**Background**

A state police procurement office equips entry and bomb-disposal teams. Before officers go into a building they want to see and hear what is inside. They need a two-wheeled throwable reconnaissance robot: it is thrown through a door or window, then driven by radio from a hand terminal. The office buys by open tender. Bids must pass acceptance tests on robots drawn from the batch, and the force's own workshop does the repairs.

**Goals**

- Send live picture and sound, also in full darkness and without visible light.
- Keep its link over 30 m inside a building and 80 m in the open.
- Survive a fall of 9 m onto concrete in any attitude, and drive off whichever way up it lands.
- Reach 0.65 m/s on the level.
- Climb 35 degrees on carpet or rough concrete.
- Run for 2 hours on a charge, with lamp and radio on and driving half of the time.
- Be sealed to IP67.

**Constraints**

- Mass with battery: 1.0 kg at most.
- Wheels and body: within 280 mm across the wheels, 110 mm high and 110 mm long. Flexible parts may stand outside this.
- Charging: from the set's existing adapter, 5 V and 1.5 A, with a 3.5 x 1.35 mm barrel plug.
- Worn wheel parts must be replaceable with ordinary hand tools.
- Volume: 300 robots a year.
- Cost: €1,800 per robot ex works, and €60,000 for all tooling.
- The maker is a precision machining shop with small moulding presses. Its mills have three axes, so each new direction is a new clamping. One fitter builds each robot by hand.

---

**What a nine-metre fall asks**

1. *Hold the mass to 900 g.* The limit is 1.0 kg, but every gram must be stopped. At 900 g the fall brings 0.9 x 9.81 x 9 = 79 J, at 13.3 m/s.

2. *Give flat and end landings about 14 mm of stroke.* Flat on both treads, each wheel takes 40 J, a mean of 40 / 0.014 = 2.9 kN. On one wheel's end the mean is 79 / 0.014 = 5.6 kN. Foam stiffens as it is crushed, so I design for estimated peaks of 6.6 kN on each tread, 15 kN on end and about 20 kN on one shoulder. All three remain to be drop-tested.

**No wrong way up**

3. *One axle, a body that swings on it, and a tail.* Four wheels would need two axles within 110 mm, so wheels of 55 mm at most. With 14 mm of crush above and below, 27 mm of height would be left for the body. Two wheels can use nearly the whole height: they are 98 mm across and 53 mm wide, and the robot is 250 mm over its caps. The body's furthest rigid point, the power knob's grip, lies 33.5 mm from the axle. A tread crushed by 14 mm still stands at 35 mm.

4. *A soft, weighted tail takes the drive's reaction.* It is TPU, so it bends in a landing. A 16 mm tungsten ball, 139 mm behind the axle, keeps it down. An HDPE skid round the ball slides where TPU would brake. If the tail comes to rest on the wrong side, an unramped start turns the body over: the ball resists with 0.0365 x 9.81 x 0.139 = 0.05 N m, and the wheels have 0.98 N m at peak, less where they slip.

5. *Whip antennas that fold.* Each is a 0.7 mm superelastic wire in a TPU sleeve. It buckles at about 0.15 N, so it can't hold the 8.8 N robot off its tyres.

**Keeping the landing out of the drive**

6. *The wheel runs on the gear case, not on its shaft.* A wheel hung on the 5 mm shaft would put 6.6 kN at 8.5 mm from the outer bush: 56 N m, or 4,600 MPa. Instead a greased nylon hub runs on the gear case's barrel, about 44 mm across. The case's end wall stops it inward; a thrust ring and circlip stop it outward. A sliding dog passes torque alone. The case is 7075-T6, because I estimate 470 MPa in a shoulder landing, and 6061 yields at about 276.

7. *Foam does the work, rubber only grips.* A core has some 200 cm³. In solid rubber that is over 200 g a wheel; in expanded polypropylene of 0.15 g/cm³ it is about 30 g. The foam is 17.7 mm deep at its thinnest over the hub, so 14 mm of crush fits. A natural rubber skin covers it. On end, a denser foam buffer carries a TPU cap. After 14 mm the floor is still about 1.1 mm short of the wheel screw, with the shaft's 0.2 mm of float and the hub's 0.25 mm of end play taken up.

8. *A ball clutch guards the teeth.* It is set to slip at 0.66 N m, above the drive's 0.49 N m peak, and so holds the teeth to 0.66 / 0.0085 = 78 N in a landing.

**Climbing on 7.4 volts**

9. *A 16 mm brushed gearmotor with a 2:1 gear pair for each wheel.* The 35-degree slope pulls 5.1 N and the tail drags about 0.35 N: 5.45 x 0.049 / 2 = 0.134, say 0.14 N m a wheel. I allow 0.04 N m for hub and seals. The motor's rated 0.11 N m is too little on the axle itself. Through 17 and 34 teeth it gives 0.2 N m after losses, and the offset of 12.75 mm leaves the axle line free for the clutch. At peak the teeth carry 0.49 / 0.0085 = 58 N. A ball bearing supports the pinion's outer end, and two bronze bushes carry the shaft.

10. *Two 1.8 Ah lithium packs in series.* Electronics take 2.4 W, the lamp 1.7 W and driving half of the time 1.7 W, together 5.8 W. Of 13.3 Wh about 12 can be drawn: 2.07 hours. The charger on the interface board steps the adapter's 5 V up to 8.4 V.

**A dry body that is cut, not cast**

11. *Two milled 6061 shells, split upright through the axle.* Die-casting dies for both would cost some €40,000, two thirds of the tooling sum, which must also pay for eight small moulds. The split lets each room be milled from one side. Both collars belong to the rear shell, so the gear cases don't bridge the joint. Ten M2 screws squeeze a 1.5 mm silicone cord to 1.15 mm. O-rings, lip seals, bonded panes and membranes close the other openings.

12. *Boards in front and behind, battery between.* The packs lie in foam between a milled tray and a milled box. A stacking connector passes between them and joins the boards as the shells close.

13. *Eight infrared emitters between two round ports.* They shine at 940 nm, since emitters of 850 nm show a faint red glow to anyone who looks into them. The camera looks through one port; the microphone listens through the other, behind a membrane and a sintered guard.

**How the pieces are made**

- Milled: shells, lamp frame, lamp windows, battery tray and holder. Inside corners are rounded for the cutter.
- Turned, then milled or drilled: gear cases, brackets, shafts, knob, charging cap. Bearing seats and pilots that must run true share a chucking. Pinion and clutch gear are hobbed and hardened.
- Injection moulded: hub, hub cap, tail, skid. The hub's bore has 0.55 degrees of draft, and the barrel tapers with it.
- Pressed or steamed in small moulds: gasket, tyre, foam core, buffer.
- Laser-cut: drive dog, tail plate. Die-cut: pads and board insulator.
- Bought: gearmotors, bearings, bushes, seals, clutch springs, packs, camera, radio, switch, sockets.

**Cables**

No lead crosses a turning joint. Each coaxial antenna lead is 135 mm long and coiled, so that it can be plugged with the shells lying open side by side.

**Order of assembly**

1. Fit sleeve nuts, vents, jacks, switch, socket and interface board to the rear shell.
2. Stack and set each clutch; mesh it with the pinion in the open, on the bracket.
3. Close the gear case over that group and screw it to its collar.
4. Plug the leads; fit tray, packs and holder.
5. Fill the front shell, plug the coaxial leads and close the shells.
6. Bond each core to its hub; fit the wheels, then knob, charging cap, tail and antennas. Test for leaks last, since the antennas bring their own O-rings.

For service, a hook in the cap's hole draws out cap and buffer. Behind them are the wheel screw, dog and circlip. Hub and core are changed as one.

**Check against the brief**

- Picture, sound, darkness: provided for, and without visible light, since the eye sees no glow at 940 nm; picture and sound quality to be tested. Cameras see that light less well than 850 nm, so the picture in the dark has to be tested too, and the 2 hours leave only 12 / 2 - 5.8 = 0.2 W for a stronger lamp. The camera must come without an infrared-blocking filter, which the parts list doesn't ask for yet.
- Radio, 30 m and 80 m: to be tested.
- 9 m fall: to be tested, with little in reserve. The gear case is estimated at 470 of 500 MPa; its stress at ledge and grooves has to be worked out before release, and its wall thickened if that comes out higher. Face first, the four end shell screws and three case screws a side just reach yield: they must be made stronger or larger, and must be checked afterwards. A sideways landing drags the hub outward with 2 kN and brings its web to yield, so the 3 mm web must grow thicker. The model has neither change yet. The foam keeps about a tenth of its crush. A throw that hits a wall faster than 13.3 m/s is beyond the design.
- Drives off either way up: to be tested. On end it stands on a ring of 6.8 mm radius with its middle 125 mm up, so a tilt of less than 3 degrees toward the weighted tail topples it; to be tested too. The control program must allow the turn-over, yet ramp all normal stops over 0.5 s.
- 0.65 m/s: 160 rpm gives 0.82 m/s free and about 0.75 m/s loaded, so met down to about 6.5 V; on nearly empty packs it falls short. Question to the buyer: must the speed last to the end of the charge? If so, the motors need a faster winding, and the climb a new sum.
- 35 degrees: torque met, about 0.18 against 0.2 N m. Grip must be 5.45 / (7.2 - 2.3) = 1.1, since the tail carries about 2.3 N. Carpet and rough concrete should give that, to be tested; a smooth floor won't.
- 2 hours: missed with aged packs. New packs give 2.07 by calculation, to be tested. Question to the buyer: how much ageing must the 2 hours cover? Larger packs would cover it, but motors, bolts and boards shut them in: the shells would have to grow along the axle, where the size limit leaves 280 - 250 = 30 mm, and the landings be worked out with the added weight. The model doesn't have them: its packs are of 1.8 Ah.
- IP67: to be tested.
- Mass: met, 900 g of 1.0 kg.
- Size: met, 250 x 98 x 98 mm within 280 x 110 x 110; tail and whips flex outside it.
- Charger: plug (3.5 x 1.35 mm) and voltage (5 V) met. At the end of a charge the packs take 0.8 A x 8.4 V = 6.7 W of the adapter's 7.5 W, so the charger needs 90% efficiency, to be tested; with less, the charging current must come down.
- Wheel repair: hand tools suffice (hook, 1.5 mm hex key, circlip pliers); the cap's snap force is to be tested.
- 300 a year, €1,800 and €60,000: not costed. Milled shells, small moulds and brushed stock motors serve them. Three-axis mills can cut the rear shell, but in five clampings; these and the fitter's hours must be costed before the bid.

design.py (build123d, millimetres) builds the pieces and their assembly, and ends with product, the parts list, where each made piece names the folder of its shop programs. Its other words: bodies: what moves as one, the first standing still; joins: how the copies of a body hold; joints: a tree, each at 0 in the pose drawn; holds_by: the pair that keeps a setting, or hand, or load; couples: gears, screws, belts and cables; rolls: how it runs on the floor; cables: drawn only; order: each copy with the way it comes from, and how far; show: about six seconds of the product at work; along: threaded on before the wire is fixed; yearly: how many are made in a year; spec: the ratings, loads, sizes and flows of such a product; drives: what moves each axis. Part 1 of 3:

FILE: design.py
"""Throwable two-wheeled scout robot. x runs forward, y to the left along the axle, z up."""
import math

from build123d import *


# ---- Shells: about the middle of the axle, split in the upright plane through it
AXLE_Z = 49
LEAN = 9.15
TUBE_R = 24
FLARE_FROM, FLARE_R = 54.5, 25.7  # the tube swells into its collars
SHELL_END = 62
SHELL_PLAY = 0.1  # the front shell lies between the collars
FLAT_X, FLAT_END, FLAT_RUNOUT = 20, 50, 14  # the flats in front and behind, and the radius they run out on
BOLT_PITCH, BOLT_COUNT, BOLT_Z = 29.5, 5, 19.7
BOLT_SEAT, BOLT_POCKET, BOLT_HOLE, BOLT_LONG = 7.5, 4.2, 2.2, 8  # the heads lie wholly within the tube, with twice their shanks' play; the end pockets keep a wall of 0.8
BOLT_MOUTH = 9.5  # from here each pocket is cut open, so that it leaves no feather edge
SLEEVE_D, SLEEVE_LONG, SLEEVE_KNURL = 3, 11, (3.08, 3)  # the sleeve nuts are pressed into the rear shell and stand out of it as dowels
SLEEVE_HOLE, SLEEVE_HOLE_DEEP = 3.05, 4  # in the front shell
ROOM_END, ROOM_Z, POST_R, ROOM_CORNER = 57.7, 20, 4.7, 4.2  # the room inside winds round the bolts
WELL_Z, WELL_FLOOR = 12.5, 18  # its deepest part, behind each flat
GASKET_CORD, GASKET_LAND, GASKET_WIDE, GASKET_DEEP = 1.5, 0.6, 1.9, 1.15
GASKET_PIP, GASKET_PIP_HIGH = 2.1, 0.8  # pips wedge the gasket in its groove
DOWEL_D, DOWEL_LONG, DOWEL_DEEP, DOWEL_GRIP, DOWEL_HOLE = 2, 6, 4, 0.01, 2.05  # ISO 2338 m6: pressed in one piece, slipping into the next
CORD, CORD_ROOM = 1, 0.8  # all other O-rings, and the height they are squeezed to
M2_CLEAR, LEAD_IN = 2.2, 0.3

# Front shell inside
FRONT_STEPS = ((9.5, ROOM_Z), (13.2, 17.7))  # depth, half height
MAIN_X = FRONT_STEPS[1][0]  # the main board lies on this step
PORT_WELL_FLOOR = 16.7
FRONT_WELLS = ((PORT_WELL_FLOOR, 50), (WELL_FLOOR, 31))  # depth, half length
FRONT_POCKETS = ((16, 14, 20, 29.6), (16, 41, 18, 29.6), (PORT_WELL_FLOOR, 50, 15, 9))  # between the board's ledges and screws: depth, middle, length, height
MAIN_SCREWS = [(y, z) for y in (-53.5, 53.5) for z in (-8, 8)]
LAMP_SCREWS = [(y, z) for y in (-3.6, 3.6) for z in (-5.8, 5.8)]
LAMP_LEAD_HOLE, BUSH_BORE, RUBBER_GRIP = 7, 6, 0.2  # rubber is pressed in with so much oversize
BOARD_TAP = 4.5

# Rear shell inside
REAR_FLOOR = 8.5
PACK_SEAT, PACK_SEAT_END, PACK_SEAT_Z, SEAT_PLAY = 10.5, 37.3, 14.9, 0.05  # takes the battery tray, which stands on its four feet
REAR_WELL_END, END_FLOOR, END_DROP = 36, 13.5, 2  # the ends of the room keep clear of the antennas' seats
POST_TOP, BOARD_POST_D = 16.5, 4.4  # the interface board is screwed to two posts, where it has no copper
INSULATOR, INSULATOR_THICK, INSULATOR_HOLE, INSULATOR_WINDOW = (42, 24, ROOM_CORNER), 0.5, 4.7, (4, 10.4, 1)  # the rest of its back lies on a sheet of plastic; the window takes the stacking socket's pins
RIB_FLOOR, RIB_Y, RIB_WIDE = POST_TOP + INSULATOR_THICK, 11, 5  # two ribs carry that sheet
PIN_WELL, PIN_WELL_FLOOR = (11, 19, ROOM_CORNER), 21  # keeps the shell 3 from those pins
REAR_STEPS = ((PACK_SEAT + SEAT_PLAY, PACK_SEAT_END, PACK_SEAT_Z, 0), (END_FLOOR, ROOM_END, WELL_Z - END_DROP, -END_DROP), (POST_TOP, REAR_WELL_END, WELL_Z, 0))  # depth, half length, half height, middle
HOLDER_SCREWS = [(y, z) for y in (-BOLT_PITCH / 2, BOLT_PITCH / 2) for z in (-17.2, 17.2)]
HOLDER_TAP, HOLDER_SCREW_LONG = 4.1, 16

# Collars, one with the rear shell
COLLAR_R, COLLAR_EDGE, COLLAR_END = 26.5, 1.6, 69
COLLAR_BORE_R, COLLAR_FLOOR = 22.6, 63.5  # pilots and seals the gear case
BREATHER_AT, BREATHER_D, BREATHER_END = (-9.3, 8.6), 14, 56.5  # opens each gear case to the room
CASE_BOLT_R, CASE_BOLTS, CASE_TAP, CASE_DOWEL_ANGLE = 24.55, 8, 4.7, 180

# Rear face
BOSS_X, BOSS_Z, BOSS_Y, BOSS_FOOT_Y, BOSS_ROUND = 27, 11.5, 13.5, 20, 2  # the tail's boss
ROOT_WIDE, ROOT_HIGH, ROOT_CORNER, ROOT_THICK = 24, 20, 3, 2  # the tail's steel plate, sunk into it
ROOT_X = BOSS_X - ROOT_THICK
TAIL_SCREWS = [(y, z) for y in (-8.5, 8.5) for z in (-6.7, 6.7)]
TAIL_SOCKET = (ROOT_WIDE + 0.3, ROOT_HIGH + 0.3, ROOT_CORNER)
TAIL_THREAD, TAIL_TAP, TAIL_CLEAR = 2.5, 4.7, 2.7
TAIL_NECK, TAIL_HEAD, TAIL_HEAD_THICK = (6, 14.4, 1.5), (11.6, 19, 2.8), 2.5  # the tail is moulded through the plate into a head behind it
TAIL_COLLAR, TAIL_COLLAR_THICK = (11.6, 19.8, 2.8), 1.2  # round its root, between the screws
HEAD_POCKET, HEAD_POCKET_DEEP = (TAIL_HEAD[0] + 0.4, TAIL_HEAD[1] + 0.4, ROOT_CORNER), TAIL_HEAD_THICK + 0.1
FITTING_Y, FITTING_Z, FITTING_R, FITTING_X = 28.5, 4, 8, 23.5  # knob on the right, charging cap on the left
FITTING_WEB = 12  # fills the slit between their bosses and the tail's
SWITCH_SEAT, SWITCH_ROOM, SWITCH_HOLE = 21.8, 10.4, 6.1
SWITCH_KEY, SWITCH_KEY_D = 5.6, 3  # a lug on the switch lies in this keyway
PLUG_THREAD, FINE_PITCH, PLUG_RECESS = 10, 0.5, 12
VENT_Y, DIMPLE_Y, VENT_Z, VENT_D, DIMPLE_DEEP = 33, 38.5, -9.5, 2, 1
MAST_X, MAST_Y, MAST_R, MAST_SEAT = -18.5, 47.7, 7, 10  # the antennas' bosses
MAST_STEP, MAST_FOOT, MAST_FOOT_R, MAST_SCALLOP_R = -5, -13, 6.2, 7.2
MAST_THREAD, MAST_PITCH, MAST_CORE, MAST_TAP, MAST_DRILL, MAST_RECESS = 6.35, 0.706, 5.65, 6, 10.6, 12  # 1/4-36 UNS, for an SMA jack
COAX_WAY_D, COAX_WAY_Z = 4.5, 1.7  # from there to the room

# ---- Drive: stations along the axle from the robot's middle
MODULE, PINION_TEETH, GEAR_TEETH, BACKLASH = 0.5, 17, 34, 0.05
CENTRES = MODULE * (PINION_TEETH + GEAR_TEETH) / 2
MOTOR_ANGLE = 42  # the motor lies behind the axle and this far below it
MOTOR_X, MOTOR_Z = -CENTRES * math.cos(math.radians(MOTOR_ANGLE)), -CENTRES * math.sin(math.radians(MOTOR_ANGLE))
MOTOR_D, MOTOR_FACE, MOTOR_GEARBOX, MOTOR_CAN, MOTOR_ENCODER = 16, 83.5, 18, 25, 3
MOTOR_TAIL = MOTOR_FACE - MOTOR_GEARBOX - MOTOR_CAN - MOTOR_ENCODER
MOTOR_BOSS, MOTOR_SCREW_R, MOTOR_SHAFT, MOTOR_FLAT, MOTOR_SHAFT_LONG = 7, 6, 3, 1, 8.5
MOTOR_SHAFT_PLAY = 0.02  # retaining compound fills it
MOTOR_PILOT = MOTOR_BOSS + 0.05
CRADLE_D, CRADLE_END = 16.2, 35.5  # the bore in the rear shell that holds the motor's tail
SMALL_BORE, SMALL_D, SMALL_WIDE = 3, 7, 3  # 683 ball bearing, at the pinion's outer end
BEARING_GRIP, SMALL_RELIEF, PINION_SLIP = 0.01, 5.8, 0.01  # a light press; what clears its inner ring; the journal slides in that ring
# The wheel shaft runs in two sintered bronze bushes of ISO 2795, whose end faces also stop it when the robot lands on end: 230 N, 14 MPa
INNER_BUSH, OUTER_BUSH, BUSH_LONG, BUSH_EDGE = (6, 3), (8, 5), 4, 0.2  # outside and bore
INNER_BUSH_Y, OUTER_BUSH_Y, BUSH_GRIP, JOURNAL_PLAY = 84, 98, 0.02, 0.03
SHAFT_FLOAT, SHIM_D, SHIM_THICK = 0.2, 10, 0.5  # it floats so far each way, more than the lengths scatter; a shim ring of DIN 988 widens its outer shoulder
SHOULDER_Y = OUTER_BUSH_Y - SHAFT_FLOAT - SHIM_THICK
BRACKET_R, BRACKET_THICK, BRACKET_BOSS_R, BRACKET_EYE = 21.02, 2, 4.6, 4.2
BRACKET_SCREW_R, BRACKET_SCREW_ANGLES, BRACKET_DOWEL_ANGLE = 19, (60, 180, 300), 120
BRACKET_WINDOWS, BRACKET_WINDOW_D, BRACKET_WINDOW_R = (90, 150, 210, 270), 10, 12.5
CASE_START, CASE_FLANGE, CASE_SPIGOT_R, CASE_BORE_R = 65.5, 2, 22.57, 21.05
CASE_R, CASE_END, CASE_EDGE = 22.35, 97.7, 0.8  # the barrel is the wheel's axle; it tapers as the hub's bore does
CASE_GROOVE, CASE_GROOVE_WIDE = 66.5, 1.4
CASE_LEDGE = MOTOR_FACE + BRACKET_THICK
GEAR_ROOM_R, SPRING_ROOM_R, SPRING_ROOM_END, NUT_ROOM_R, NUT_ROOM_POINT = 16.4, 6.7, 95.6, 5.4, 140
LEDGE_POCKET_R, LEDGE_LAND_R = 20.8, 2.4  # the ledge is milled away between the bracket's screws
NOSE_R, NOSE_END = 7.5, 104.6
THRUST_D, THRUST_THICK = 21, 1  # DIN 988 15 x 21; with the circlip it stops the hub outward
CLIP_THICK, CLIP_GROOVE, CLIP_SLOT, CLIP_BACK, CLIP_LUG, CLIP_LUG_WIDE, CLIP_GAP, CLIP_HOLE = 1, 14.3, 1.1, 2.2, 3.6, 3.4, 3.3, 1.7  # DIN 471 15 x 1
SEAL_D, SEAL_WIDE, SEAL_GRIP, NOSE_WEB_D = 9, 2, 0.1, 6.5  # shaft seal 5 x 9 x 2
SEAL_Y = NOSE_END - SEAL_WIDE
PINION_Y, PINION_HUB, PINION_HUB_D, PINION_WIDE, SET_SCREW_Z, TOOTH_LEAD = 85.3, 3.2, 6.6, 4.6, 1.8, 0.4
PINION_FLOAT = 0.6  # the motor alone places the pinion: its face and its tip stand so far clear
PINION_BEARING = PINION_Y + PINION_HUB + PINION_WIDE + PINION_FLOAT
# The clutch: the gear stays in its plane and is the balls' cage. A disc presses them into seats in the shaft's flange, at 40 degrees;
# they lift it by 0.3 and let go at 0.66 N m, to which the nut is set
FLANGE_BACK, FLANGE_D, FLANGE_THICK, CLUTCH_D = INNER_BUSH_Y + BUSH_LONG + SHAFT_FLOAT, 13.2, 1.5, 6  # the shaft under gear and springs
FLANGE_Y = FLANGE_BACK + FLANGE_THICK  # its face with the seats
GEAR_WIDE, GEAR_WEB, GEAR_RECESS, GEAR_BORE = 4, 2, 13.6, 6.04
GEAR_Y = FLANGE_Y + 0.1 - (GEAR_WIDE - GEAR_WEB) / 2
BALL_D, BALL_COUNT, BALL_R, BALL_SEAT, BALL_POCKET = 2.5, 6, 5, 1.6, 2.55
BALL_Y = FLANGE_Y + math.sqrt(BALL_D**2 - BALL_SEAT**2) / 2
DISC_Y, DISC_D, DISC_THICK = BALL_Y + BALL_D / 2, 12, 1  # DIN 988 6 x 12
SPRING_OUT, SPRING_IN, SPRING_THICK, SPRING_HIGH, SPRINGS = 12.5, 6.2, 0.35, 0.65, 3  # DIN 2093 C, 0.8 free: 104 N, and 136 N with the balls out of their seats
NUT_Y, NUT_THICK, NUT_FLATS, CLUTCH_THREAD_FROM = DISC_Y + DISC_THICK + SPRINGS * SPRING_HIGH, 2, 8, 93.8
# The dog is the slider of an Oldham coupling: it shifts one way on the shaft's flats, the other way and along the axle in the hub's slots, and passes torque alone
DOG_Y, DOG_LONG, DOG_WIDE, DOG_HUB, DOG_THICK, DOG_FIT, DOG_SHIFT = 105.1, 26.4, 5, 10.5, 2, 0.15, 0.6
SHAFT_START, SHAFT_END, SHAFT_FLATS, SHAFT_THREAD, SHAFT_TAP = 84.4, 107.2, 3.8, 2.5, 6  # the wheel screw seats on its end
WASHER_D, WASHER_THICK = 8, 0.8

# ---- Wheel: it runs, greased, on the gear case, which also stops it both ways along the axle, so that no landing passes through the shaft
TYRE_R, TYRE_IN, TYRE_OUT, TYRE_SHOULDER = AXLE_Z, 65, 118, 14.5
TYRE_MOUTH_R, TYRE_EYE_R, TYRE_LIP = 31.5, 24, 0.9  # both lips are rounded
GROOVES, GROOVE_DEEP, GROOVE_FLOOR, GROOVE_FLANK, GROOVE_ROUND = 35, 1.6, 2.4, 20, 0.7
TREAD_WALL, SIDE_WALL, CORE_SHOULDER, GROOVE_BACK = 1.8, 1.6, 12.8, 3.2  # a rib behind each groove keeps the wall, and keys the skin to the core
CORE_IN, CORE_OUT = TYRE_IN + SIDE_WALL, TYRE_OUT - SIDE_WALL
CORE_DENSITY, BUFFER_DENSITY, CORE_FLARE, CORE_PLAY = 0.15, 0.24, 70.5, 0.3  # g/cm3 of expanded polypropylene; the core stands clear of collar and buffer
HUB_WALL, HUB_WEB, HUB_DRAFT = 1.8, 3, 0.55
HUB_PLAY, HUB_END_PLAY, NOSE_PLAY, DOG_CLEAR = 0.2, 0.25, 0.5, 1.2  # the hub meets barrel, end wall or thrust ring before nose or dog
HUB_WEB_Y = CASE_END + HUB_END_PLAY
BUFFER_FOOT = HUB_WEB_Y + HUB_WEB
THRUST_Y = BUFFER_FOOT + HUB_END_PLAY
CLIP_Y = THRUST_Y + THRUST_THICK
HUB_BOSS_BORE_R, HUB_BOSS_R, HUB_BOSS_END = 11.4, 13.6, 107.5  # it leaves room to spread the circlip
BARB_R, BARB_LAND, BARB_LEAD, HUB_KEYS, HUB_KEY_WIDE = 26, 1.4, 1, 4, 1.4  # the core is pushed over a barb and onto ribs, which centre it
CORE_BOND = 0.3  # room for the adhesive between hub and core, of which the nylon's swelling takes half; they are changed as one
WIPER_Y, WIPER_BORE, WIPER_D, WIPER_THICK, WIPER_GRIP = 73.8, 45, 52, 4, 0.5  # a lip seal keeps grit and water out of the hub; it grips by more than the hub's play
LAND_END, LAND_LEAD = 76.2, 1  # of its land on the barrel
SEAT_UNDERSIZE = 0.5  # of its seat as moulded: the nylon swells in air, and is conditioned before the wiper is pressed in
CAP_R, CAP_RIM, CAP_TOP, CAP_HOLE_R, CAP_DOME_R, CAP_ROUND = 23.5, 120.2, 125, 6.8, 55, 1.5
CAP_WALL, CAP_FLANGE_R, CAP_FLANGE = 1.8, 26, 1.4  # the flange is buttoned behind the tyre's eye; the cap can sink 15
CAP_FOOT = CORE_OUT - CAP_FLANGE
BUFFER_BORE_R, BUFFER_WEB, BUFFER_SQUEEZE = 14.2, (116, 119), 0.2  # its web shuts the cap's hole against dirt
LUG_COUNT, LUG_ANGLE, LUG_R, LUG_LEAD, LUG_LAND = 8, 21, 27.3, 2.6, 0.5  # lugs round the buffer's foot snap into a groove of the core, and keep buffer and cap in the wheel
LUG_TOP = BUFFER_FOOT + LUG_LEAD + LUG_LAND
TREAD_PHASE = {1: 90, -1: 270}

# ---- Front fittings: from the front flat
LAMP_WIDE, LAMP_HIGH, LAMP_CORNER, LAMP_BOX = 52.6, 23.4, 3.5, 5
LAMP_STEP, LAMP_FACE, LAMP_ROUND = 1.2, 7.2, 1
LAMP_RIB_WIDE, LAMP_RIB_HIGH, LAMP_RIB_BLEND = 8, 1.2, 2.05
WINDOW_Y, WINDOW_WIDE, WINDOW_HIGH, WINDOW_CORNER, WINDOW_SUNK, WINDOW_BEVEL, EYE_D = 15.1, 16, 15, 2.7, 0.9, 0.5, 6
WINDOW_LAP, WINDOW_THICK, WINDOW_PLAY, EYE_BORE = 1.2, 2, 0.15, 4.6  # all panes are bonded in from outside, onto ledges
LAMP_BOARD, LAMP_BOARD_SEAT, LAMP_SEAL_ROOM, LAMP_TAP = (47.6, 17.4, 0.8), 1, 1.35, 3.7  # the seat is deeper than the thickest board
LAMP_BOARD_CORNER = 2
LED_PITCH = 7
LEDS = [(side * WINDOW_Y + dy * LED_PITCH / 2, dz * LED_PITCH / 2) for side in (-1, 1) for dy in (-1, 1) for dz in (-1, 1)]
PORT_Y, PORT_R, PORT_HIGH, PORT_ROUND = 40, 9.8, 3.7, 0.8
PORT_CONE_D, PORT_CONE_DEEP, PORT_NECK_R, PORT_NECK = 10.6, 0.8, 9, 1.2
PORT_THREAD, PORT_SPIGOT, PORT_RECESS, PORT_ROOM = 12, 3.2, 14, 8.2
GLASS_D, GLASS_THICK, GLASS_PLAY, MEMBRANE_THICK = 7, 1, 0.2, 0.3
GLASS_Z, PORT_LEDGE, PORT_EYE = 1.8, 0.8, 5.2

# ---- Tail: rows of x, half height, half width over the ribs, half width of the web at its middle
TAIL_X, TAIL_Z, TAIL_DROOP = -25, -0.8, 7
TAIL_ROWS = ((-BOSS_X, 8.8, 7.6, 3.6), (-62, 7, 6.1, 3.3), (-96, 5.8, 4.7, 2.9), (-130, 5.3, 3.4, 2.5))
TAIL_CREST, TAIL_RIB = 2.2, 1
EGG_X, EGG_LONG, EGG_R, EGG_BEAD = -139.3, 15, 11.9, 0.8
EGG_BLEND = ((11, 2.6), (16, 0.5))  # it flares onto the tail: station from its middle, and wall there
EGG_WALL, EGG_PLAY, EGG_MOUTH = 1.9, 0.05, (3.9, 2.8, 5.6)  # a slick shell in two halves round the tail's knob; half sizes of the tail's way into it
EGG_LIP, EGG_LIP_FROM = 0.8, 4.5  # the weld's step: a lip along one side of each half, a rebate along the other
WEIGHT_D = 16  # a heavy ball that keeps the tail down on 10 degrees downhill
WEIGHT_PIN, WEIGHT_PIN_R, WEIGHT_PIN_COUNT = 2, 4.5, 3  # in the mould it lies on three pins, under a fourth

# ---- Antennas: from their seats
CONE_HIGH, CONE_TOP_R, CONE_RIM = 13.5, 1.6, 0.5
JACK_FLATS, JACK_HEX, JACK_STUD, JACK_TAIL, JACK_NOSE = 8, 1.6, 4, 0.8, 4.5  # SMA jack
SMA_BORE, SMA_PLANE, SMA_SOCKET = 4.6, 1.93, 2.9  # SMA interface, IEC 61169-15: the contact lies so far below the face, and is so deep
SMA_PIN, SMA_PIN_LONG, SMA_SHANK, SMA_GAP = 0.92, 2.4, 1.27, 0.25  # the pin, and how far its shoulder stands off the contact
JACK_TOP = JACK_HEX + JACK_NOSE
BASE_RECESS, BASE_RECESS_DEEP, BASE_TAP, BASE_DRILL, WHIP_BORE = 9.6, 1, 6.4, 7.5, 1.9  # epoxy holds and seals pin and sleeve
PIN_SHOULDER, PIN_COLLAR, PIN_TOP = JACK_TOP - CORD_ROOM - SMA_PLANE + SMA_GAP, (3, 0.5), 11  # the pin's collar stops in the base
WHIP_D, WHIP_TOP = 1.8, 123
WIRE_D, WIRE_FOOT, SHEATH_BORE = 0.7, BASE_DRILL + 0.3, 0.8  # so thin that it folds under the robot's weight
TIP_D, TIP_LONG, TIP_SKIRT, TIP_GRIP, TIP_CHAMFER = 3.3, 6.5, 2, 5, 0.4

# ---- Rear fittings
KNOB_GAP, KNOB_SKIRT, KNOB_NECK_R, KNOB_NECK, KNOB_R, KNOB_LONG = 0.3, 2.2, 5.5, 0.8, 6.8, 7
KNOB_TAB, KNOB_TAB_R, KNOB_FLUTES, KNOB_FLUTE_R, KNOB_FLUTE_DEEP = 3, 9.3, (0, 45, 135, 180, 225, 315), 2, 0.6
KNOB_RECESS, KNOB_RECESS_DEEP, KNOB_BORE, KNOB_BORE_DEEP, KNOB_SCREW_Z = 10, 1.9, 3.1, 6.2, 5
PLUG_HEAD_R, PLUG_HEAD, PLUG_STUD, PLUG_SLOT = 6.5, 2.4, 3, (11, 2.5, 1.3)  # the slot takes a coin
PLUG_NOTCHES, PLUG_NOTCH_D, PLUG_NOTCH_DEEP, PLUG_NOTCH_HIGH = 8, 2, 0.5, 1.7
RELIEF, RELIEF_DEEP = 1, 0.4  # behind the fine threads

# ---- Battery and boards
PACK_LONG, PACK_HIGH, PACK_THICK, PACK_CORNER, PACK_Y = 32.4, 26.6, 17.6, 2.5, 19
PAD_THICK, PAD_ROOM = 1.5, 1.2  # before and behind each pack; they leave it 1.2 to swell
THIN_PAD, THIN_PAD_THICK, THIN_PAD_ROOM = (16, 21, 2), 1, 0.7  # on the other four sides of each pack
BOARD_PAD, BOARD_PADS = (6, 24, 2), (-34, -7.5, 7.5, 34)  # between holder and main board, at the ends of the packs
TRAY = (2 * PACK_SEAT_END - 0.2, 2 * PACK_SEAT_Z - 0.2, ROOM_CORNER)
TRAY_HIGH, TRAY_FLOOR, TRAY_POCKET = 12.5, 0.8, (PACK_LONG + 2 * THIN_PAD_ROOM, PACK_HIGH + 2 * THIN_PAD_ROOM, 3)
TRAY_WINDOW, LEAD_WINDOW, LEAD_WINDOW_AT = (8, 11, 2.2), (7, 8.4, 2.2), (28.5, -9)  # for the stacking socket, and for each pack's lead
PACK_BACK = TRAY_FLOOR + PAD_ROOM - PACK_SEAT
PACK_FRONT = PACK_BACK + PACK_THICK
EAR_R, EAR_BLEND, EAR_THICK = 2.5, 2.2, 2  # four screws pass through the holder's ears and the tray's feet
HOLDER_RIM, HOLDER_LID = TRAY_HIGH - PACK_SEAT, 1  # 500 N of each pack bow the lid by 0.3, of the 0.7 to the main board
HOLDER_FRONT = PACK_FRONT + PAD_ROOM + HOLDER_LID
MAIN_BOARD, INTERFACE_BOARD, BOARD_CORNER = (113, 29, 1.2), (44, 24, 1), 4
MAIN_CORNER = 7
CAMERA, CAMERA_EAR, CAMERA_EARS = (10, 10, 3), 4.4, [(0, -8), (0, 8)]  # the ears of its lens holder are screwed to the board
CAMERA_SCREWS = [(PORT_Y + y, z) for y, z in CAMERA_EARS]
RADIO, RADIO_Y, COAX_Y, COAX_Z = (22, 18, 3), 19, 44, 2.2
# Sockets on the interface board: place, ways, and the way that their wires leave (degrees from +y)
SOCKETS = {"left motor": ((18.3, -4.6), 6, 0), "right motor": ((-18.3, -4.6), 6, 180), "charger": ((18.3, 4), 2, 0), "switch": ((-18.3, 4), 2, 180),
           "left pack": ((11.8, 7.3), 5, 0), "right pack": ((-11.8, 7.3), 5, 180)}
LAMP_SOCKET_Y = -6
CORE_PLACES = (-1.8, -0.6, 0.6, 1.8)  # across a lead of four cores
STACK_PITCH, STACK_ROWS, STACK_BODY, STACK_PIN = 1.27, 7, (3.4, 9.2, 2.5), 3  # the boards plug together between the packs, once the sleeve nuts have entered
STACK_GAP = 0.5  # between the bodies of header and socket, so that closing the shells doesn't bend the boards
COIL_R, COIL_TURNS, COIL_PITCH = 6.5, 2, 4  # the slack of each coaxial lead

BOLTS = [((k - (BOLT_COUNT - 1) / 2) * BOLT_PITCH, z) for k in range(BOLT_COUNT) for z in (BOLT_Z, -BOLT_Z)]
SIDES = (1, -1)  # left, right
PORTS, VENTS, DIMPLES, COAX_WAYS, INTERFACE_SCREWS = ([(side * y, z) for side in SIDES] for y, z in ((PORT_Y, 0), (VENT_Y, VENT_Z), (DIMPLE_Y, VENT_Z), (MAST_Y, COAX_WAY_Z), (RIB_Y, 0)))
MASTS = [(MAST_X, side * MAST_Y) for side in SIDES]
CHARGER, SWITCH, SWITCH_KEYWAY = (FITTING_Y, FITTING_Z), (-FITTING_Y, FITTING_Z), (SWITCH_KEY - FITTING_Y, FITTING_Z)
BOTTOM = (Align.CENTER, Align.CENTER, Align.MIN)
TOP = (Align.CENTER, Align.CENTER, Align.MAX)


# ---------------------------------------------------------------- Shared sketches and planes
def across(x):
    """The plane across the robot at x; its sketch axes are y and z."""
    return Plane.YZ.offset(x)


def drive_plane(side, y=0):
    """Square to the axle at a station: z points outboard, x toward the motor."""
    return Plane((0, side * y, 0), x_dir=(MOTOR_X, 0, MOTOR_Z), z_dir=(0, side, 0))


def polar(radius, angle):
    return radius * math.cos(math.radians(angle)), radius * math.sin(math.radians(angle))


CASE_SCREWS = [polar(CASE_BOLT_R, (k + 0.5) * 360 / CASE_BOLTS) for k in range(CASE_BOLTS)]
BRACKET_SCREWS = [polar(BRACKET_SCREW_R, a) for a in BRACKET_SCREW_ANGLES]
MOTOR_SCREWS = [(CENTRES, -MOTOR_SCREW_R), (CENTRES, MOTOR_SCREW_R)]
CASE_DOWEL, BRACKET_DOWEL = polar(CASE_BOLT_R, CASE_DOWEL_ANGLE), polar(BRACKET_SCREW_R, BRACKET_DOWEL_ANGLE)
MOTOR_AT = (CENTRES, 0)
BALLS = [polar(BALL_R, k * 360 / BALL_COUNT) for k in range(BALL_COUNT)]
WEIGHT_PINS = [polar(WEIGHT_PIN_R, k * 360 / WEIGHT_PIN_COUNT) for k in range(WEIGHT_PIN_COUNT)]


def half_section(points, rounds=None, start=0):
    """A turned piece's half section in the XZ plane, from (radius, station) points; rounds: {point: radius}."""
    with BuildSketch() as section:
        with BuildLine():
            Polyline(*[(r, z - start) for r, z in points], close=True)
        make_face()
        for (r, z), radius in (rounds or {}).items():
            fillet(section.vertices().sort_by_distance((r, z - start, 0))[0], radius)
    return Plane.XZ * section.sketch


def room_outline(half_height, grow=0):
    with BuildSketch() as room:
        Rectangle(2 * ROOM_END, 2 * half_height)
        with Locations(*[Location((y, z), math.copysign(90, z)) for y, z in BOLTS]):
            Circle(POST_R, mode=Mode.SUBTRACT)
        fillet(room.vertices(), ROOM_CORNER)
        if grow:
            offset(amount=grow)
    return room.sketch


def gear_outline(teeth):
    """Involute teeth at 20 degrees, the first on +x."""
    pitch = MODULE * teeth / 2
    base, tip, root = pitch * math.cos(math.radians(20)), pitch + MODULE, pitch - 1.25 * MODULE
    involute = lambda r: math.tan(math.acos(base / r)) - math.acos(base / r)
    half = lambda r: math.degrees((math.pi * MODULE / 2 - BACKLASH) / (2 * pitch) + involute(pitch) - involute(max(r, base)))
    radii = [base + (tip - base) * k / 4 for k in range(5)]
    with BuildSketch() as outline:
        with BuildLine():
            for k in range(teeth):
                a, b = k * 360 / teeth, (k + 1) * 360 / teeth
                Line(polar(root, a - half(root)), polar(base, a - half(base)))
                Spline(*[polar(r, a - half(r)) for r in radii])
                Line(polar(tip, a - half(tip)), polar(tip, a + half(tip)))
                Spline(*[polar(r, a + half(r)) for r in reversed(radii)])
                Line(polar(base, a + half(base)), polar(root, a + half(root)))
                Line(polar(root, a + half(root)), polar(root, b - half(root)))
        make_face()
    return outline.sketch


# ---------------------------------------------------------------- Body
def half_tube(way, end):
    """The outside that both shells share: way is +1 in front, -1 behind."""
    with BuildPart() as tube:
        with BuildSketch():
            with BuildLine():
                Polyline((way * FLARE_R, SHELL_END), (0, SHELL_END), (0, -SHELL_END), (way * FLARE_R, -SHELL_END))
                Line((way * TUBE_R, -FLARE_FROM), (way * TUBE_R, FLARE_FROM))
                for side in (1, -1):
                    TangentArc((way * TUBE_R, side * FLARE_FROM), (way * FLARE_R, side * SHELL_END), tangent=(0, side))
            make_face()
        revolve(axis=Axis.Y)
        with Locations((way * COLLAR_R / 2, 0, 0)):
            Box(COLLAR_R, 2 * end, 4 * COLLAR_R, mode=Mode.INTERSECT)
        with BuildSketch():
            with Locations((way * (FLAT_X + FLAT_RUNOUT), 0)):
                SlotCenterToCenter(2 * FLAT_END, 2 * FLAT_RUNOUT, rotation=90)
        extrude(amount=COLLAR_R, both=True, mode=Mode.SUBTRACT)
        holes(across(way * BOLT_SEAT), BOLTS, BOLT_POCKET, way * TUBE_R)
        with BuildSketch(across(way * BOLT_MOUTH)):
            with Locations(*[(y, math.copysign(TUBE_R, z)) for y, z in BOLTS]):
                SlotCenterToCenter(2 * (TUBE_R - BOLT_Z), BOLT_POCKET, rotation=90)
        extrude(amount=way * TUBE_R, mode=Mode.SUBTRACT)
    return tube.part


def holes(plane, places, diameter, depth):
    """Cuts plain holes into the part in hand, along the plane's normal."""
    with BuildSketch() as circles:
        with Locations(*places):
            Circle(diameter / 2)
    extrude(plane * circles.sketch, amount=depth, dir=plane.z_dir, mode=Mode.SUBTRACT)


def make_front_shell():
    with BuildPart() as shell:
        add(half_tube(1, SHELL_END - SHELL_PLAY))
        for depth, half_height in FRONT_STEPS:
            extrude(across(0) * room_outline(half_height), amount=depth, dir=(1, 0, 0), mode=Mode.SUBTRACT)
        for depth, end in FRONT_WELLS:
            with BuildSketch(across(0)):
                RectangleRounded(2 * end, 2 * WELL_Z, ROOM_CORNER)
            extrude(amount=depth, mode=Mode.SUBTRACT)
        for depth, middle, long, high in FRONT_POCKETS:
            with BuildSketch(across(0)):
                with Locations((-middle, 0), (middle, 0)):
                    RectangleRounded(long, high, ROOM_CORNER)
            extrude(amount=depth, mode=Mode.SUBTRACT)
        groove = room_outline(ROOM_Z, GASKET_LAND + GASKET_WIDE) - room_outline(ROOM_Z, GASKET_LAND)
        extrude(across(0) * groove, amount=GASKET_DEEP, dir=(1, 0, 0), mode=Mode.SUBTRACT)
        holes(across(0), BOLTS, BOLT_HOLE, BOLT_SEAT)
        holes(across(0), BOLTS, SLEEVE_HOLE, SLEEVE_HOLE_DEEP)
        holes(across(MAIN_X), MAIN_SCREWS, 2, BOARD_TAP)
        holes(across(0), LAMP_SCREWS, M2_CLEAR, FLAT_X)
        holes(across(0), [(0, 0)], LAMP_LEAD_HOLE, FLAT_X)
        holes(across(0), PORTS, PORT_THREAD, FLAT_X)
        holes(across(FLAT_X), PORTS, PORT_RECESS, -CORD_ROOM)
    return shell.part


def boss_plan():
    """The tail's boss, seen from above."""
    with BuildSketch() as plan:
        Polygon((-FLAT_X, BOSS_FOOT_Y), (-BOSS_X, BOSS_Y), (-BOSS_X, -BOSS_Y), (-FLAT_X, -BOSS_FOOT_Y), align=None)
        fillet(plan.vertices().group_by(Axis.X)[0], BOSS_ROUND)
    return plan.sketch


def rear_skin():
    """The rear shell's outside, with its collars and bosses."""
    with BuildPart() as skin:
        add(half_tube(-1, SHELL_END))
        for side in (1, -1):
            with BuildSketch():
                with BuildLine():
                    Polyline((FLARE_R, side * SHELL_END), (0, side * SHELL_END), (0, side * COLLAR_END), (COLLAR_R, side * COLLAR_END), (COLLAR_R, side * (SHELL_END + COLLAR_EDGE)))
                    TangentArc((COLLAR_R, side * (SHELL_END + COLLAR_EDGE)), (FLARE_R, side * SHELL_END), tangent=(0, -side))
                make_face()
            revolve(axis=Axis.Y)
        extrude(boss_plan(), amount=BOSS_Z, both=True)
        with BuildSketch(across(-FLAT_X)):
            with Locations(SWITCH, CHARGER):
                Circle(FITTING_R)
            with Locations((0, FITTING_Z)):
                Rectangle(2 * FITTING_Y, FITTING_WEB)
        extrude(amount=FLAT_X - FITTING_X)
        for radius, low, high in ((MAST_FOOT_R, MAST_FOOT, MAST_STEP), (MAST_R, MAST_STEP, MAST_SEAT)):
            with BuildSketch(Plane.XY.offset(low)):
                with Locations(*MASTS):
                    Circle(radius)
            extrude(amount=high - low)
        holes(Plane.XY.offset(MAST_SEAT), MASTS, 2 * MAST_SCALLOP_R, TUBE_R)
    return skin.part


def rear_wells():
    """Middle and length of the three wells that the interface board's ribs leave."""
    inner, outer = RIB_Y - RIB_WIDE / 2, RIB_Y + RIB_WIDE / 2
    return [(0, 2 * inner)] + [(side * (outer + REAR_WELL_END) / 2, REAR_WELL_END - outer) for side in (1, -1)]


def make_rear_shell():
    with BuildPart() as shell:
        add(rear_skin())
        extrude(across(0) * room_outline(ROOM_Z), amount=REAR_FLOOR, dir=(-1, 0, 0), mode=Mode.SUBTRACT)
        for depth, end, half_height, middle in REAR_STEPS:
            with BuildSketch(across(0)):
                with Locations((0, middle)):
                    RectangleRounded(2 * end, 2 * half_height, ROOM_CORNER)
            extrude(amount=-depth, mode=Mode.SUBTRACT)
        with BuildSketch(across(0)):
            RectangleRounded(2 * REAR_WELL_END, 2 * WELL_Z, ROOM_CORNER)
            with Locations(*INTERFACE_SCREWS):
                Circle(BOARD_POST_D / 2, mode=Mode.SUBTRACT)
        extrude(amount=-RIB_FLOOR, mode=Mode.SUBTRACT)
        with BuildSketch(across(0)):
            RectangleRounded(*PIN_WELL)
        extrude(amount=-PIN_WELL_FLOOR, mode=Mode.SUBTRACT)
        with BuildSketch(across(0)):
            for middle, long in rear_wells():
                with Locations((middle, 0)):
                    RectangleRounded(long, 2 * WELL_Z, ROOM_CORNER)
        extrude(amount=-WELL_FLOOR, mode=Mode.SUBTRACT)
        holes(across(0), BOLTS, SLEEVE_D, -BOLT_SEAT)
        holes(across(-REAR_FLOOR), HOLDER_SCREWS, 2, -HOLDER_TAP)
        holes(across(-POST_TOP), INTERFACE_SCREWS, 2, -BOARD_TAP)
        # Drive seats
        for side in (1, -1):
            end = drive_plane(side, COLLAR_END)
            holes(end, [(0, 0)], 2 * COLLAR_BORE_R, COLLAR_FLOOR - COLLAR_END)
            holes(end, [(CENTRES, 0)], CRADLE_D, CRADLE_END - COLLAR_END)
            holes(end, CASE_SCREWS, 2, -CASE_TAP)
            holes(end, [CASE_DOWEL], DOWEL_D, -DOWEL_DEEP - 0.2)
            holes(Plane.XZ.offset(-side * COLLAR_END), [BREATHER_AT], BREATHER_D, side * (COLLAR_END - BREATHER_END))
        chamfer([e for e in shell.edges().filter_by(GeomType.CIRCLE) if math.isclose(e.radius, COLLAR_BORE_R) and math.isclose(abs(e.arc_center.Y), COLLAR_END)], LEAD_IN)
        # Tail socket
        with BuildSketch(across(-ROOT_X)):
            RectangleRounded(*TAIL_SOCKET)
        extrude(amount=ROOT_X - BOSS_X, mode=Mode.SUBTRACT)
        with BuildSketch(across(-ROOT_X)):
            RectangleRounded(*HEAD_POCKET)
        extrude(amount=HEAD_POCKET_DEEP, mode=Mode.SUBTRACT)
        holes(across(-ROOT_X), TAIL_SCREWS, TAIL_THREAD, TAIL_TAP)
        # Switch, charging socket and vents
        holes(across(-WELL_FLOOR), [SWITCH], SWITCH_ROOM, WELL_FLOOR - SWITCH_SEAT)
        holes(across(-WELL_FLOOR), [SWITCH_KEYWAY], SWITCH_KEY_D, WELL_FLOOR - SWITCH_SEAT)
        holes(across(-WELL_FLOOR), [SWITCH], SWITCH_HOLE, WELL_FLOOR - FITTING_X)
        holes(across(-WELL_FLOOR), [CHARGER], PLUG_THREAD, WELL_FLOOR - FITTING_X)
        holes(across(-FITTING_X), [CHARGER], PLUG_RECESS, CORD_ROOM)
        holes(across(-FLAT_X), VENTS, VENT_D, FLAT_X - WELL_FLOOR)
        holes(across(-FLAT_X), DIMPLES, VENT_D, DIMPLE_DEEP)
        # Threads of the antenna jacks, and the ways of their leads
        seat = Plane.XY.offset(MAST_SEAT)
        holes(seat, MASTS, MAST_RECESS, -CORD_ROOM)
        holes(seat, MASTS, MAST_THREAD, -MAST_TAP)
        holes(seat, MASTS, MAST_CORE, -MAST_DRILL)
        holes(across(0), COAX_WAYS, COAX_WAY_D, MAST_X)
    return shell.part


# ---------------------------------------------------------------- Lamp and ports
def lamp_outline():
    """The lamp's box, with the rib on top blended in."""
    top, half = LAMP_HIGH / 2, LAMP_RIB_WIDE / 2
    with BuildSketch() as shape:
        RectangleRounded(LAMP_WIDE, LAMP_HIGH, LAMP_CORNER)
        Polygon((half + LAMP_RIB_HIGH, top), (half - 0.2, top + LAMP_RIB_HIGH), (0.2 - half, top + LAMP_RIB_HIGH), (-half - LAMP_RIB_HIGH, top), align=None)
        fillet(shape.vertices().filter_by(lambda v: abs(v.X) < LAMP_RIB_WIDE), LAMP_RIB_BLEND)
    return shape.sketch


LAMP_GLAND = (LAMP_BOARD[0] + 2 * LAMP_SEAL_ROOM, LAMP_BOARD[1] + 2 * LAMP_SEAL_ROOM, LAMP_BOARD_CORNER + LAMP_SEAL_ROOM)
LAMP_SEAT = (LAMP_BOARD[0] + 0.4, LAMP_BOARD[1] + 0.4, LAMP_BOARD_CORNER + 0.2)
PANE_Z, SENSOR_PANE_Z = LAMP_FACE - WINDOW_SUNK - WINDOW_THICK, LAMP_FACE - WINDOW_SUNK - GLASS_THICK


def make_lamp_frame():
    windows = [(-WINDOW_Y, 0), (WINDOW_Y, 0)]
    with BuildPart() as frame:
        extrude(lamp_outline(), amount=LAMP_BOX, dir=(0, 0, 1))
        fillet(frame.edges().group_by(Axis.Z)[-1], LAMP_ROUND)
        with BuildSketch():
            RectangleRounded(LAMP_WIDE - 2 * LAMP_STEP, LAMP_HIGH - 2 * LAMP_STEP, LAMP_CORNER - LAMP_STEP)
        extrude(amount=LAMP_FACE)
        fillet(frame.edges().group_by(Axis.Z)[-1], LAMP_ROUND)
        for level, inset in ((PANE_Z, 0), (0, WINDOW_LAP)):  # each pane's seat, and the opening inside its ledge
            with BuildSketch(Plane.XY.offset(level)):
                with Locations(*windows):
                    RectangleRounded(WINDOW_WIDE - 2 * inset, WINDOW_HIGH - 2 * inset, WINDOW_CORNER - inset)
            extrude(amount=LAMP_FACE, mode=Mode.SUBTRACT)
        holes(Plane.XY.offset(SENSOR_PANE_Z), [(0, 0)], EYE_D + GLASS_PLAY, LAMP_FACE)
        holes(Plane.XY, [(0, 0)], EYE_BORE, LAMP_FACE)
        chamfer([edge for rim in frame.faces().sort_by(Axis.Z)[-1].inner_wires() for edge in rim.edges()], WINDOW_BEVEL)
        for size, depth in ((LAMP_GLAND, CORD_ROOM), (LAMP_SEAT, LAMP_BOARD_SEAT)):  # the O-ring, and the board inside it
            with BuildSketch():
                RectangleRounded(*size)
            extrude(amount=depth, mode=Mode.SUBTRACT)
        holes(Plane.XY.offset(LAMP_BOARD_SEAT), LAMP_SCREWS, 2, LAMP_TAP)
    return frame.part


PANE = (WINDOW_WIDE - 2 * WINDOW_PLAY, WINDOW_HIGH - 2 * WINDOW_PLAY, WINDOW_CORNER - WINDOW_PLAY)


def make_lamp_window():
    with BuildPart() as window:
        with BuildSketch():
            RectangleRounded(*PANE)
        extrude(amount=WINDOW_THICK)
    return window.part


def fine_stud(thread, long):
    """The outline of a fine-threaded spigot under a shoulder at z = 0, from its tip up."""
    r = thread / 2
    return [(r - RELIEF_DEEP, -long), (r, RELIEF_DEEP - long), (r, -RELIEF), (r - RELIEF_DEEP, -RELIEF), (r - RELIEF_DEEP, 0)]


GLASS_SEAT_R = (GLASS_D + GLASS_PLAY) / 2
PORT_RIM = [(PORT_NECK_R, 0), (PORT_NECK_R, PORT_NECK), (PORT_R - 0.3, PORT_NECK), (PORT_R, PORT_NECK + 0.3), (PORT_R, PORT_HIGH)]
PORT_MOUTH = [(PORT_CONE_D / 2, PORT_HIGH), (GLASS_SEAT_R, PORT_HIGH - PORT_CONE_DEEP), (GLASS_SEAT_R, GLASS_Z), (PORT_EYE / 2, GLASS_Z)]


def make_port_bezel():
    room = GLASS_Z - PORT_LEDGE
    points = [(PORT_ROOM / 2, -PORT_SPIGOT), *fine_stud(PORT_THREAD, PORT_SPIGOT), *PORT_RIM, *PORT_MOUTH, (PORT_EYE / 2, room), (PORT_ROOM / 2, room)]
    with BuildPart() as bezel:
        revolve(half_section(points, {(PORT_R, PORT_HIGH): PORT_ROUND}), axis=Axis.Z)
    return bezel.part


# ---------------------------------------------------------------- Drive
def drafted(radius, start, station, angle=HUB_DRAFT):
    """The radius of a drafted wall at a station, narrowing outboard."""
    return radius - (station - start) * math.tan(math.radians(angle))


def barrel(station, more=0):
    """A point on the gear case's barrel, or so much outside it."""
    return drafted(CASE_R, COLLAR_END + CASE_FLANGE, station) + more, station


SMALL_SEAT_R, BUSH_SEAT_R, BUSH_STOP = (SMALL_D - BEARING_GRIP) / 2, OUTER_BUSH[0] / 2, OUTER_BUSH_Y + BUSH_LONG
CASE_GROOVES = ((CASE_GROOVE, COLLAR_BORE_R - CORD_ROOM, CASE_GROOVE_WIDE), (CLIP_Y + CLIP_THICK - CLIP_SLOT, CLIP_GROOVE / 2, CLIP_SLOT))  # O-ring and circlip
CASE_OUTSIDE = [(CASE_SPIGOT_R - 0.4, CASE_START), (CASE_SPIGOT_R, CASE_START + 0.6), (CASE_SPIGOT_R, COLLAR_END), (COLLAR_R, COLLAR_END), (COLLAR_R, COLLAR_END + CASE_FLANGE),
                (WIPER_BORE / 2, COLLAR_END + CASE_FLANGE), (WIPER_BORE / 2, LAND_END), barrel(LAND_END + LAND_LEAD), barrel(CASE_END - CASE_EDGE), barrel(CASE_END, -CASE_EDGE),
                (NOSE_R, CASE_END), (NOSE_R, NOSE_END - LEAD_IN), (NOSE_R - LEAD_IN, NOSE_END)]
CASE_SEAL_SEAT = [(SEAL_D / 2 + 0.2, NOSE_END), (SEAL_D / 2, NOSE_END - 0.4), (SEAL_D / 2, SEAL_Y), (NOSE_WEB_D / 2, SEAL_Y)]

CASE_INSIDE = [(CASE_BORE_R + 0.3, CASE_START), (CASE_BORE_R, CASE_START + 0.3), (CASE_BORE_R, CASE_LEDGE), (GEAR_ROOM_R, CASE_LEDGE), (GEAR_ROOM_R, PINION_BEARING), (SPRING_ROOM_R, PINION_BEARING),
               (SPRING_ROOM_R, SPRING_ROOM_END), (NUT_ROOM_R, SPRING_ROOM_END), (NUT_ROOM_R, OUTER_BUSH_Y), (BUSH_SEAT_R, OUTER_BUSH_Y + (NUT_ROOM_R - BUSH_SEAT_R) / math.tan(math.radians(NUT_ROOM_POINT / 2))),
               (BUSH_SEAT_R, BUSH_STOP), (NOSE_WEB_D / 2, BUSH_STOP)]


def ledge_pocket():
    with BuildSketch() as pocket:
        Circle(LEDGE_POCKET_R)
        with Locations(*BRACKET_SCREWS, BRACKET_DOWEL):
            Circle(LEDGE_LAND_R, mode=Mode.SUBTRACT)
        fillet(pocket.vertices().filter_by(lambda v: abs(v.Y) > 0.1), ROOM_CORNER)
    return pocket.sketch


def make_gear_case():
    """The wheel's fixed axle; it holds the shaft's outer bush, the pinion's bearing and the seal. z = 0 is the face that bears on the collar."""
    with BuildPart() as case:
        revolve(half_section(CASE_OUTSIDE + CASE_SEAL_SEAT + CASE_INSIDE[::-1], start=COLLAR_END), axis=Axis.Z)
        for station, radius, wide in CASE_GROOVES:
            with BuildSketch(Plane.XY.offset(station - COLLAR_END)):
                Circle(COLLAR_R)
                Circle(radius, mode=Mode.SUBTRACT)
            extrude(amount=wide, mode=Mode.SUBTRACT)
        ledge, wall = Plane.XY.offset(CASE_LEDGE - COLLAR_END), Plane.XY.offset(PINION_BEARING - COLLAR_END)
        extrude(ledge * ledge_pocket(), amount=PINION_BEARING - CASE_LEDGE, dir=(0, 0, 1), mode=Mode.SUBTRACT)
        holes(wall, [MOTOR_AT], 2 * SMALL_SEAT_R, SMALL_WIDE)
        chamfer([edge for edge in case.edges().filter_by(GeomType.CIRCLE).sort_by(Axis.Z) if math.isclose(edge.radius, SMALL_SEAT_R)][0], LEAD_IN)
        holes(wall, [MOTOR_AT], SMALL_RELIEF, SMALL_WIDE + 0.2)
        holes(ledge, BRACKET_SCREWS, 2, CASE_TAP)
        holes(ledge, [BRACKET_DOWEL], DOWEL_D, DOWEL_DEEP + 0.2)
        holes(Plane.XY, CASE_SCREWS, M2_CLEAR, CASE_FLANGE)
        holes(Plane.XY, [CASE_DOWEL], DOWEL_HOLE, CASE_FLANGE)
    return case.part


BRACKET_SEAT, BRACKET_SEAT_R = INNER_BUSH_Y - MOTOR_FACE, INNER_BUSH[0] / 2
BRACKET_HIGH = BRACKET_SEAT + BUSH_LONG - BUSH_EDGE
BRACKET_OUTSIDE = [(BRACKET_R, 0), (BRACKET_R, BRACKET_THICK - 0.4), (BRACKET_R - 0.4, BRACKET_THICK), (BRACKET_BOSS_R, BRACKET_THICK), (BRACKET_BOSS_R, BRACKET_HIGH)]
BRACKET_INSIDE = [(BRACKET_SEAT_R + 0.3, BRACKET_HIGH), (BRACKET_SEAT_R, BRACKET_HIGH - 0.3), (BRACKET_SEAT_R, BRACKET_SEAT), (BRACKET_EYE / 2, BRACKET_SEAT), (BRACKET_EYE / 2, 0)]


def make_motor_bracket():
    """Carries the gearmotor by its face, and the shaft's inner bush."""
    with BuildPart() as bracket:
        revolve(half_section(BRACKET_OUTSIDE + BRACKET_INSIDE), axis=Axis.Z)
        holes(Plane.XY, [MOTOR_AT], MOTOR_PILOT, BRACKET_THICK)
        holes(Plane.XY, MOTOR_SCREWS + BRACKET_SCREWS, M2_CLEAR, BRACKET_THICK)
        holes(Plane.XY, [BRACKET_DOWEL], DOWEL_HOLE, BRACKET_THICK)
        holes(Plane.XY, [polar(BRACKET_WINDOW_R, a) for a in BRACKET_WINDOWS], BRACKET_WINDOW_D, BRACKET_THICK)
    return bracket.part


SHAFT_R, SMALL_R, CLUTCH_R, FLATS_Y = (OUTER_BUSH[1] - JOURNAL_PLAY) / 2, (INNER_BUSH[1] - JOURNAL_PLAY) / 2, CLUTCH_D / 2, DOG_Y - 0.1
SHAFT_INBOARD = [(SMALL_R - 0.3, SHAFT_START), (SMALL_R, SHAFT_START + 0.3), (SMALL_R, FLANGE_BACK), (FLANGE_D / 2, FLANGE_BACK)]
SHAFT_OUTBOARD = [(FLANGE_D / 2, FLANGE_Y), (CLUTCH_R, FLANGE_Y), (CLUTCH_R, SHOULDER_Y - 0.2), (CLUTCH_R - 0.2, SHOULDER_Y), (SHAFT_R, SHOULDER_Y), (SHAFT_R, SHAFT_END - 0.6), (SHAFT_R - 0.3, SHAFT_END)]
SHAFT_ROOT = 0.3


def make_wheel_shaft():
    """Carries torque only: its flange holds the seats of the clutch balls, and two flats drive the dog."""
    with BuildPart() as shaft:
        revolve(half_section([(0, SHAFT_START), *SHAFT_INBOARD, *SHAFT_OUTBOARD, (0, SHAFT_END)], {(CLUTCH_R, FLANGE_Y): SHAFT_ROOT, (SMALL_R, FLANGE_BACK): SHAFT_ROOT}, SHAFT_START), axis=Axis.Z)
        with BuildSketch(Plane.XY.offset(FLATS_Y - SHAFT_START)):
            Circle(CLUTCH_D)
            Rectangle(SHAFT_FLATS, 2 * CLUTCH_D, mode=Mode.SUBTRACT)
        extrude(amount=SHAFT_END - FLATS_Y, mode=Mode.SUBTRACT)
        holes(Plane.XY.offset(FLANGE_Y - SHAFT_START), BALLS, BALL_SEAT, -FLANGE_THICK)
        holes(Plane.XY.offset(SHAFT_END - SHAFT_START), [(0, 0)], SHAFT_THREAD, -SHAFT_TAP)
    return shaft.part


def gear_blank(teeth, low, high):
    """The tip circle from one face to the other, chamfered so that the teeth slide into mesh."""
    tip = MODULE * (teeth + 2) / 2
    return [(tip - TOOTH_LEAD, low), (tip, low + TOOTH_LEAD), (tip, high - TOOTH_LEAD), (tip - TOOTH_LEAD, high)]


def cut_teeth(teeth, turn, low, high):
    """Cuts the gaps between the teeth of the part in hand."""
    with BuildSketch() as gaps:
        Circle(MODULE * teeth)
        add(Rot(0, 0, turn) * gear_outline(teeth), mode=Mode.SUBTRACT)
    extrude(Pos(0, 0, low) * gaps.sketch, amount=high - low, dir=(0, 0, 1), mode=Mode.SUBTRACT)


GEAR_RIM = (GEAR_WIDE - GEAR_WEB) / 2
GEAR_RECESS_WALL = [(GEAR_RECESS / 2, 0), (GEAR_RECESS / 2, GEAR_RIM), (GEAR_BORE / 2 + LEAD_IN, GEAR_RIM), (GEAR_BORE / 2, GEAR_RIM + LEAD_IN)]


def make_clutch_gear():
    """Both sides are alike; the teeth stand centred on the web, so their load doesn't cock it."""
    with BuildPart() as gear:
        revolve(half_section(gear_blank(GEAR_TEETH, 0, GEAR_WIDE) + [(r, GEAR_WIDE - z) for r, z in GEAR_RECESS_WALL] + GEAR_RECESS_WALL[::-1]), axis=Axis.Z)
        cut_teeth(GEAR_TEETH, 180 / GEAR_TEETH, 0, GEAR_WIDE)
        holes(Plane.XY, BALLS, BALL_POCKET, GEAR_WIDE)
    return gear.part


PINION_FACE, PINION_JOURNAL_R, PINION_BORE_DEEP = PINION_HUB + PINION_WIDE, (SMALL_BORE - PINION_SLIP) / 2, MOTOR_FACE + MOTOR_SHAFT_LONG - PINION_Y
PINION_LONG = PINION_BEARING + SMALL_WIDE + 0.2 - PINION_FLOAT - PINION_Y
PINION_OUTSIDE = [(PINION_HUB_D / 2, 0), (PINION_HUB_D / 2, PINION_HUB), *gear_blank(PINION_TEETH, PINION_HUB, PINION_FACE),
                  (PINION_JOURNAL_R, PINION_FACE), (PINION_JOURNAL_R, PINION_LONG - 0.3), (PINION_JOURNAL_R - 0.3, PINION_LONG)]


def make_pinion():
    """The floor of its bore stops on the motor's shaft; its journal has no shoulder, and floats in a bearing of the gear case."""
    r = MOTOR_SHAFT / 2
    with BuildPart() as pinion:
        revolve(half_section([(0, PINION_BORE_DEEP), (r, PINION_BORE_DEEP), (r, LEAD_IN), (r + LEAD_IN, 0), *PINION_OUTSIDE, (0, PINION_LONG)]), axis=Axis.Z)
        cut_teeth(PINION_TEETH, 180, PINION_HUB, PINION_FACE)
        holes(Plane.YZ, [(0, SET_SCREW_Z)], 2, PINION_HUB_D)
    return pinion.part


def dog_outline():
    with BuildSketch() as dog:
        RectangleRounded(DOG_LONG, DOG_WIDE, 0.5)
        Circle(DOG_HUB / 2)
        fillet(dog.vertices().filter_by(lambda v: abs(v.X) < DOG_HUB / 2 and abs(v.Y) > 1), 2)
    return dog.sketch


DOG_BORE = (SHAFT_FLATS + DOG_FIT, OUTER_BUSH[1] + 2 * DOG_SHIFT, 0.8)


def make_drive_dog():
    with BuildPart() as dog:
        with BuildSketch():
            add(dog_outline())
            RectangleRounded(*DOG_BORE, mode=Mode.SUBTRACT)
        extrude(amount=DOG_THICK)
    return dog.part


# ---------------------------------------------------------------- Wheel: hub, core, tyre, buffer and cap share z = 0, the tyre's inner face
WIPER_R, WIPER_SEAT_R, WIPER_FLOOR = WIPER_D / 2, (WIPER_D - SEAT_UNDERSIZE) / 2, WIPER_Y + WIPER_THICK
HUB_NECK = [(WIPER_R + HUB_WALL, WIPER_Y), (WIPER_R + HUB_WALL - 0.1, WIPER_FLOOR + HUB_WALL), barrel(WIPER_FLOOR + HUB_WALL, HUB_PLAY + HUB_WALL), barrel(HUB_WEB_Y - 0.1, HUB_PLAY + HUB_WALL)]
HUB_BARB = [(BARB_R, HUB_WEB_Y), (BARB_R, HUB_WEB_Y + BARB_LAND), (BARB_R - BARB_LEAD, BUFFER_FOOT)]
HUB_BOSS = [(HUB_BOSS_R + 0.07, BUFFER_FOOT), (HUB_BOSS_R, HUB_BOSS_END), (HUB_BOSS_BORE_R + 0.07, HUB_BOSS_END), (HUB_BOSS_BORE_R, BUFFER_FOOT)]
HUB_INSIDE = [(NOSE_R + NOSE_PLAY, BUFFER_FOOT), (NOSE_R + NOSE_PLAY + 0.05, HUB_WEB_Y), barrel(HUB_WEB_Y, HUB_PLAY), barrel(WIPER_FLOOR, HUB_PLAY),
              (WIPER_SEAT_R, WIPER_FLOOR), (WIPER_SEAT_R + 0.04, WIPER_Y + 0.5), (WIPER_R + LEAD_IN, WIPER_Y)]
HUB_ROUNDS = {HUB_NECK[1]: 1.5, HUB_NECK[2]: 1}
HUB_INNER_ROUNDS = {HUB_INSIDE[1]: 0.5, HUB_INSIDE[2]: 0.6, HUB_INSIDE[3]: 0.5}


def hub_keys(mode=Mode.ADD):
    """Adds the ribs that drive the core to the part in hand, or cuts their grooves."""
    with BuildSketch() as keys:
        with PolarLocations(BARB_R - HUB_WALL * 0.75, HUB_KEYS):
            RectangleRounded(1.5 * HUB_WALL, HUB_KEY_WIDE, 0.3)
    extrude(Pos(0, 0, WIPER_FLOOR + HUB_WALL - TYRE_IN) * keys.sketch, amount=HUB_WEB_Y - WIPER_FLOOR - HUB_WALL, dir=(0, 0, 1), mode=mode)


def hub_room():
    """All that the hub surrounds."""
    with BuildPart() as room:
        revolve(half_section([*HUB_INSIDE, (0, WIPER_Y), (0, BUFFER_FOOT)], HUB_INNER_ROUNDS, TYRE_IN), axis=Axis.Z)
    return room.part
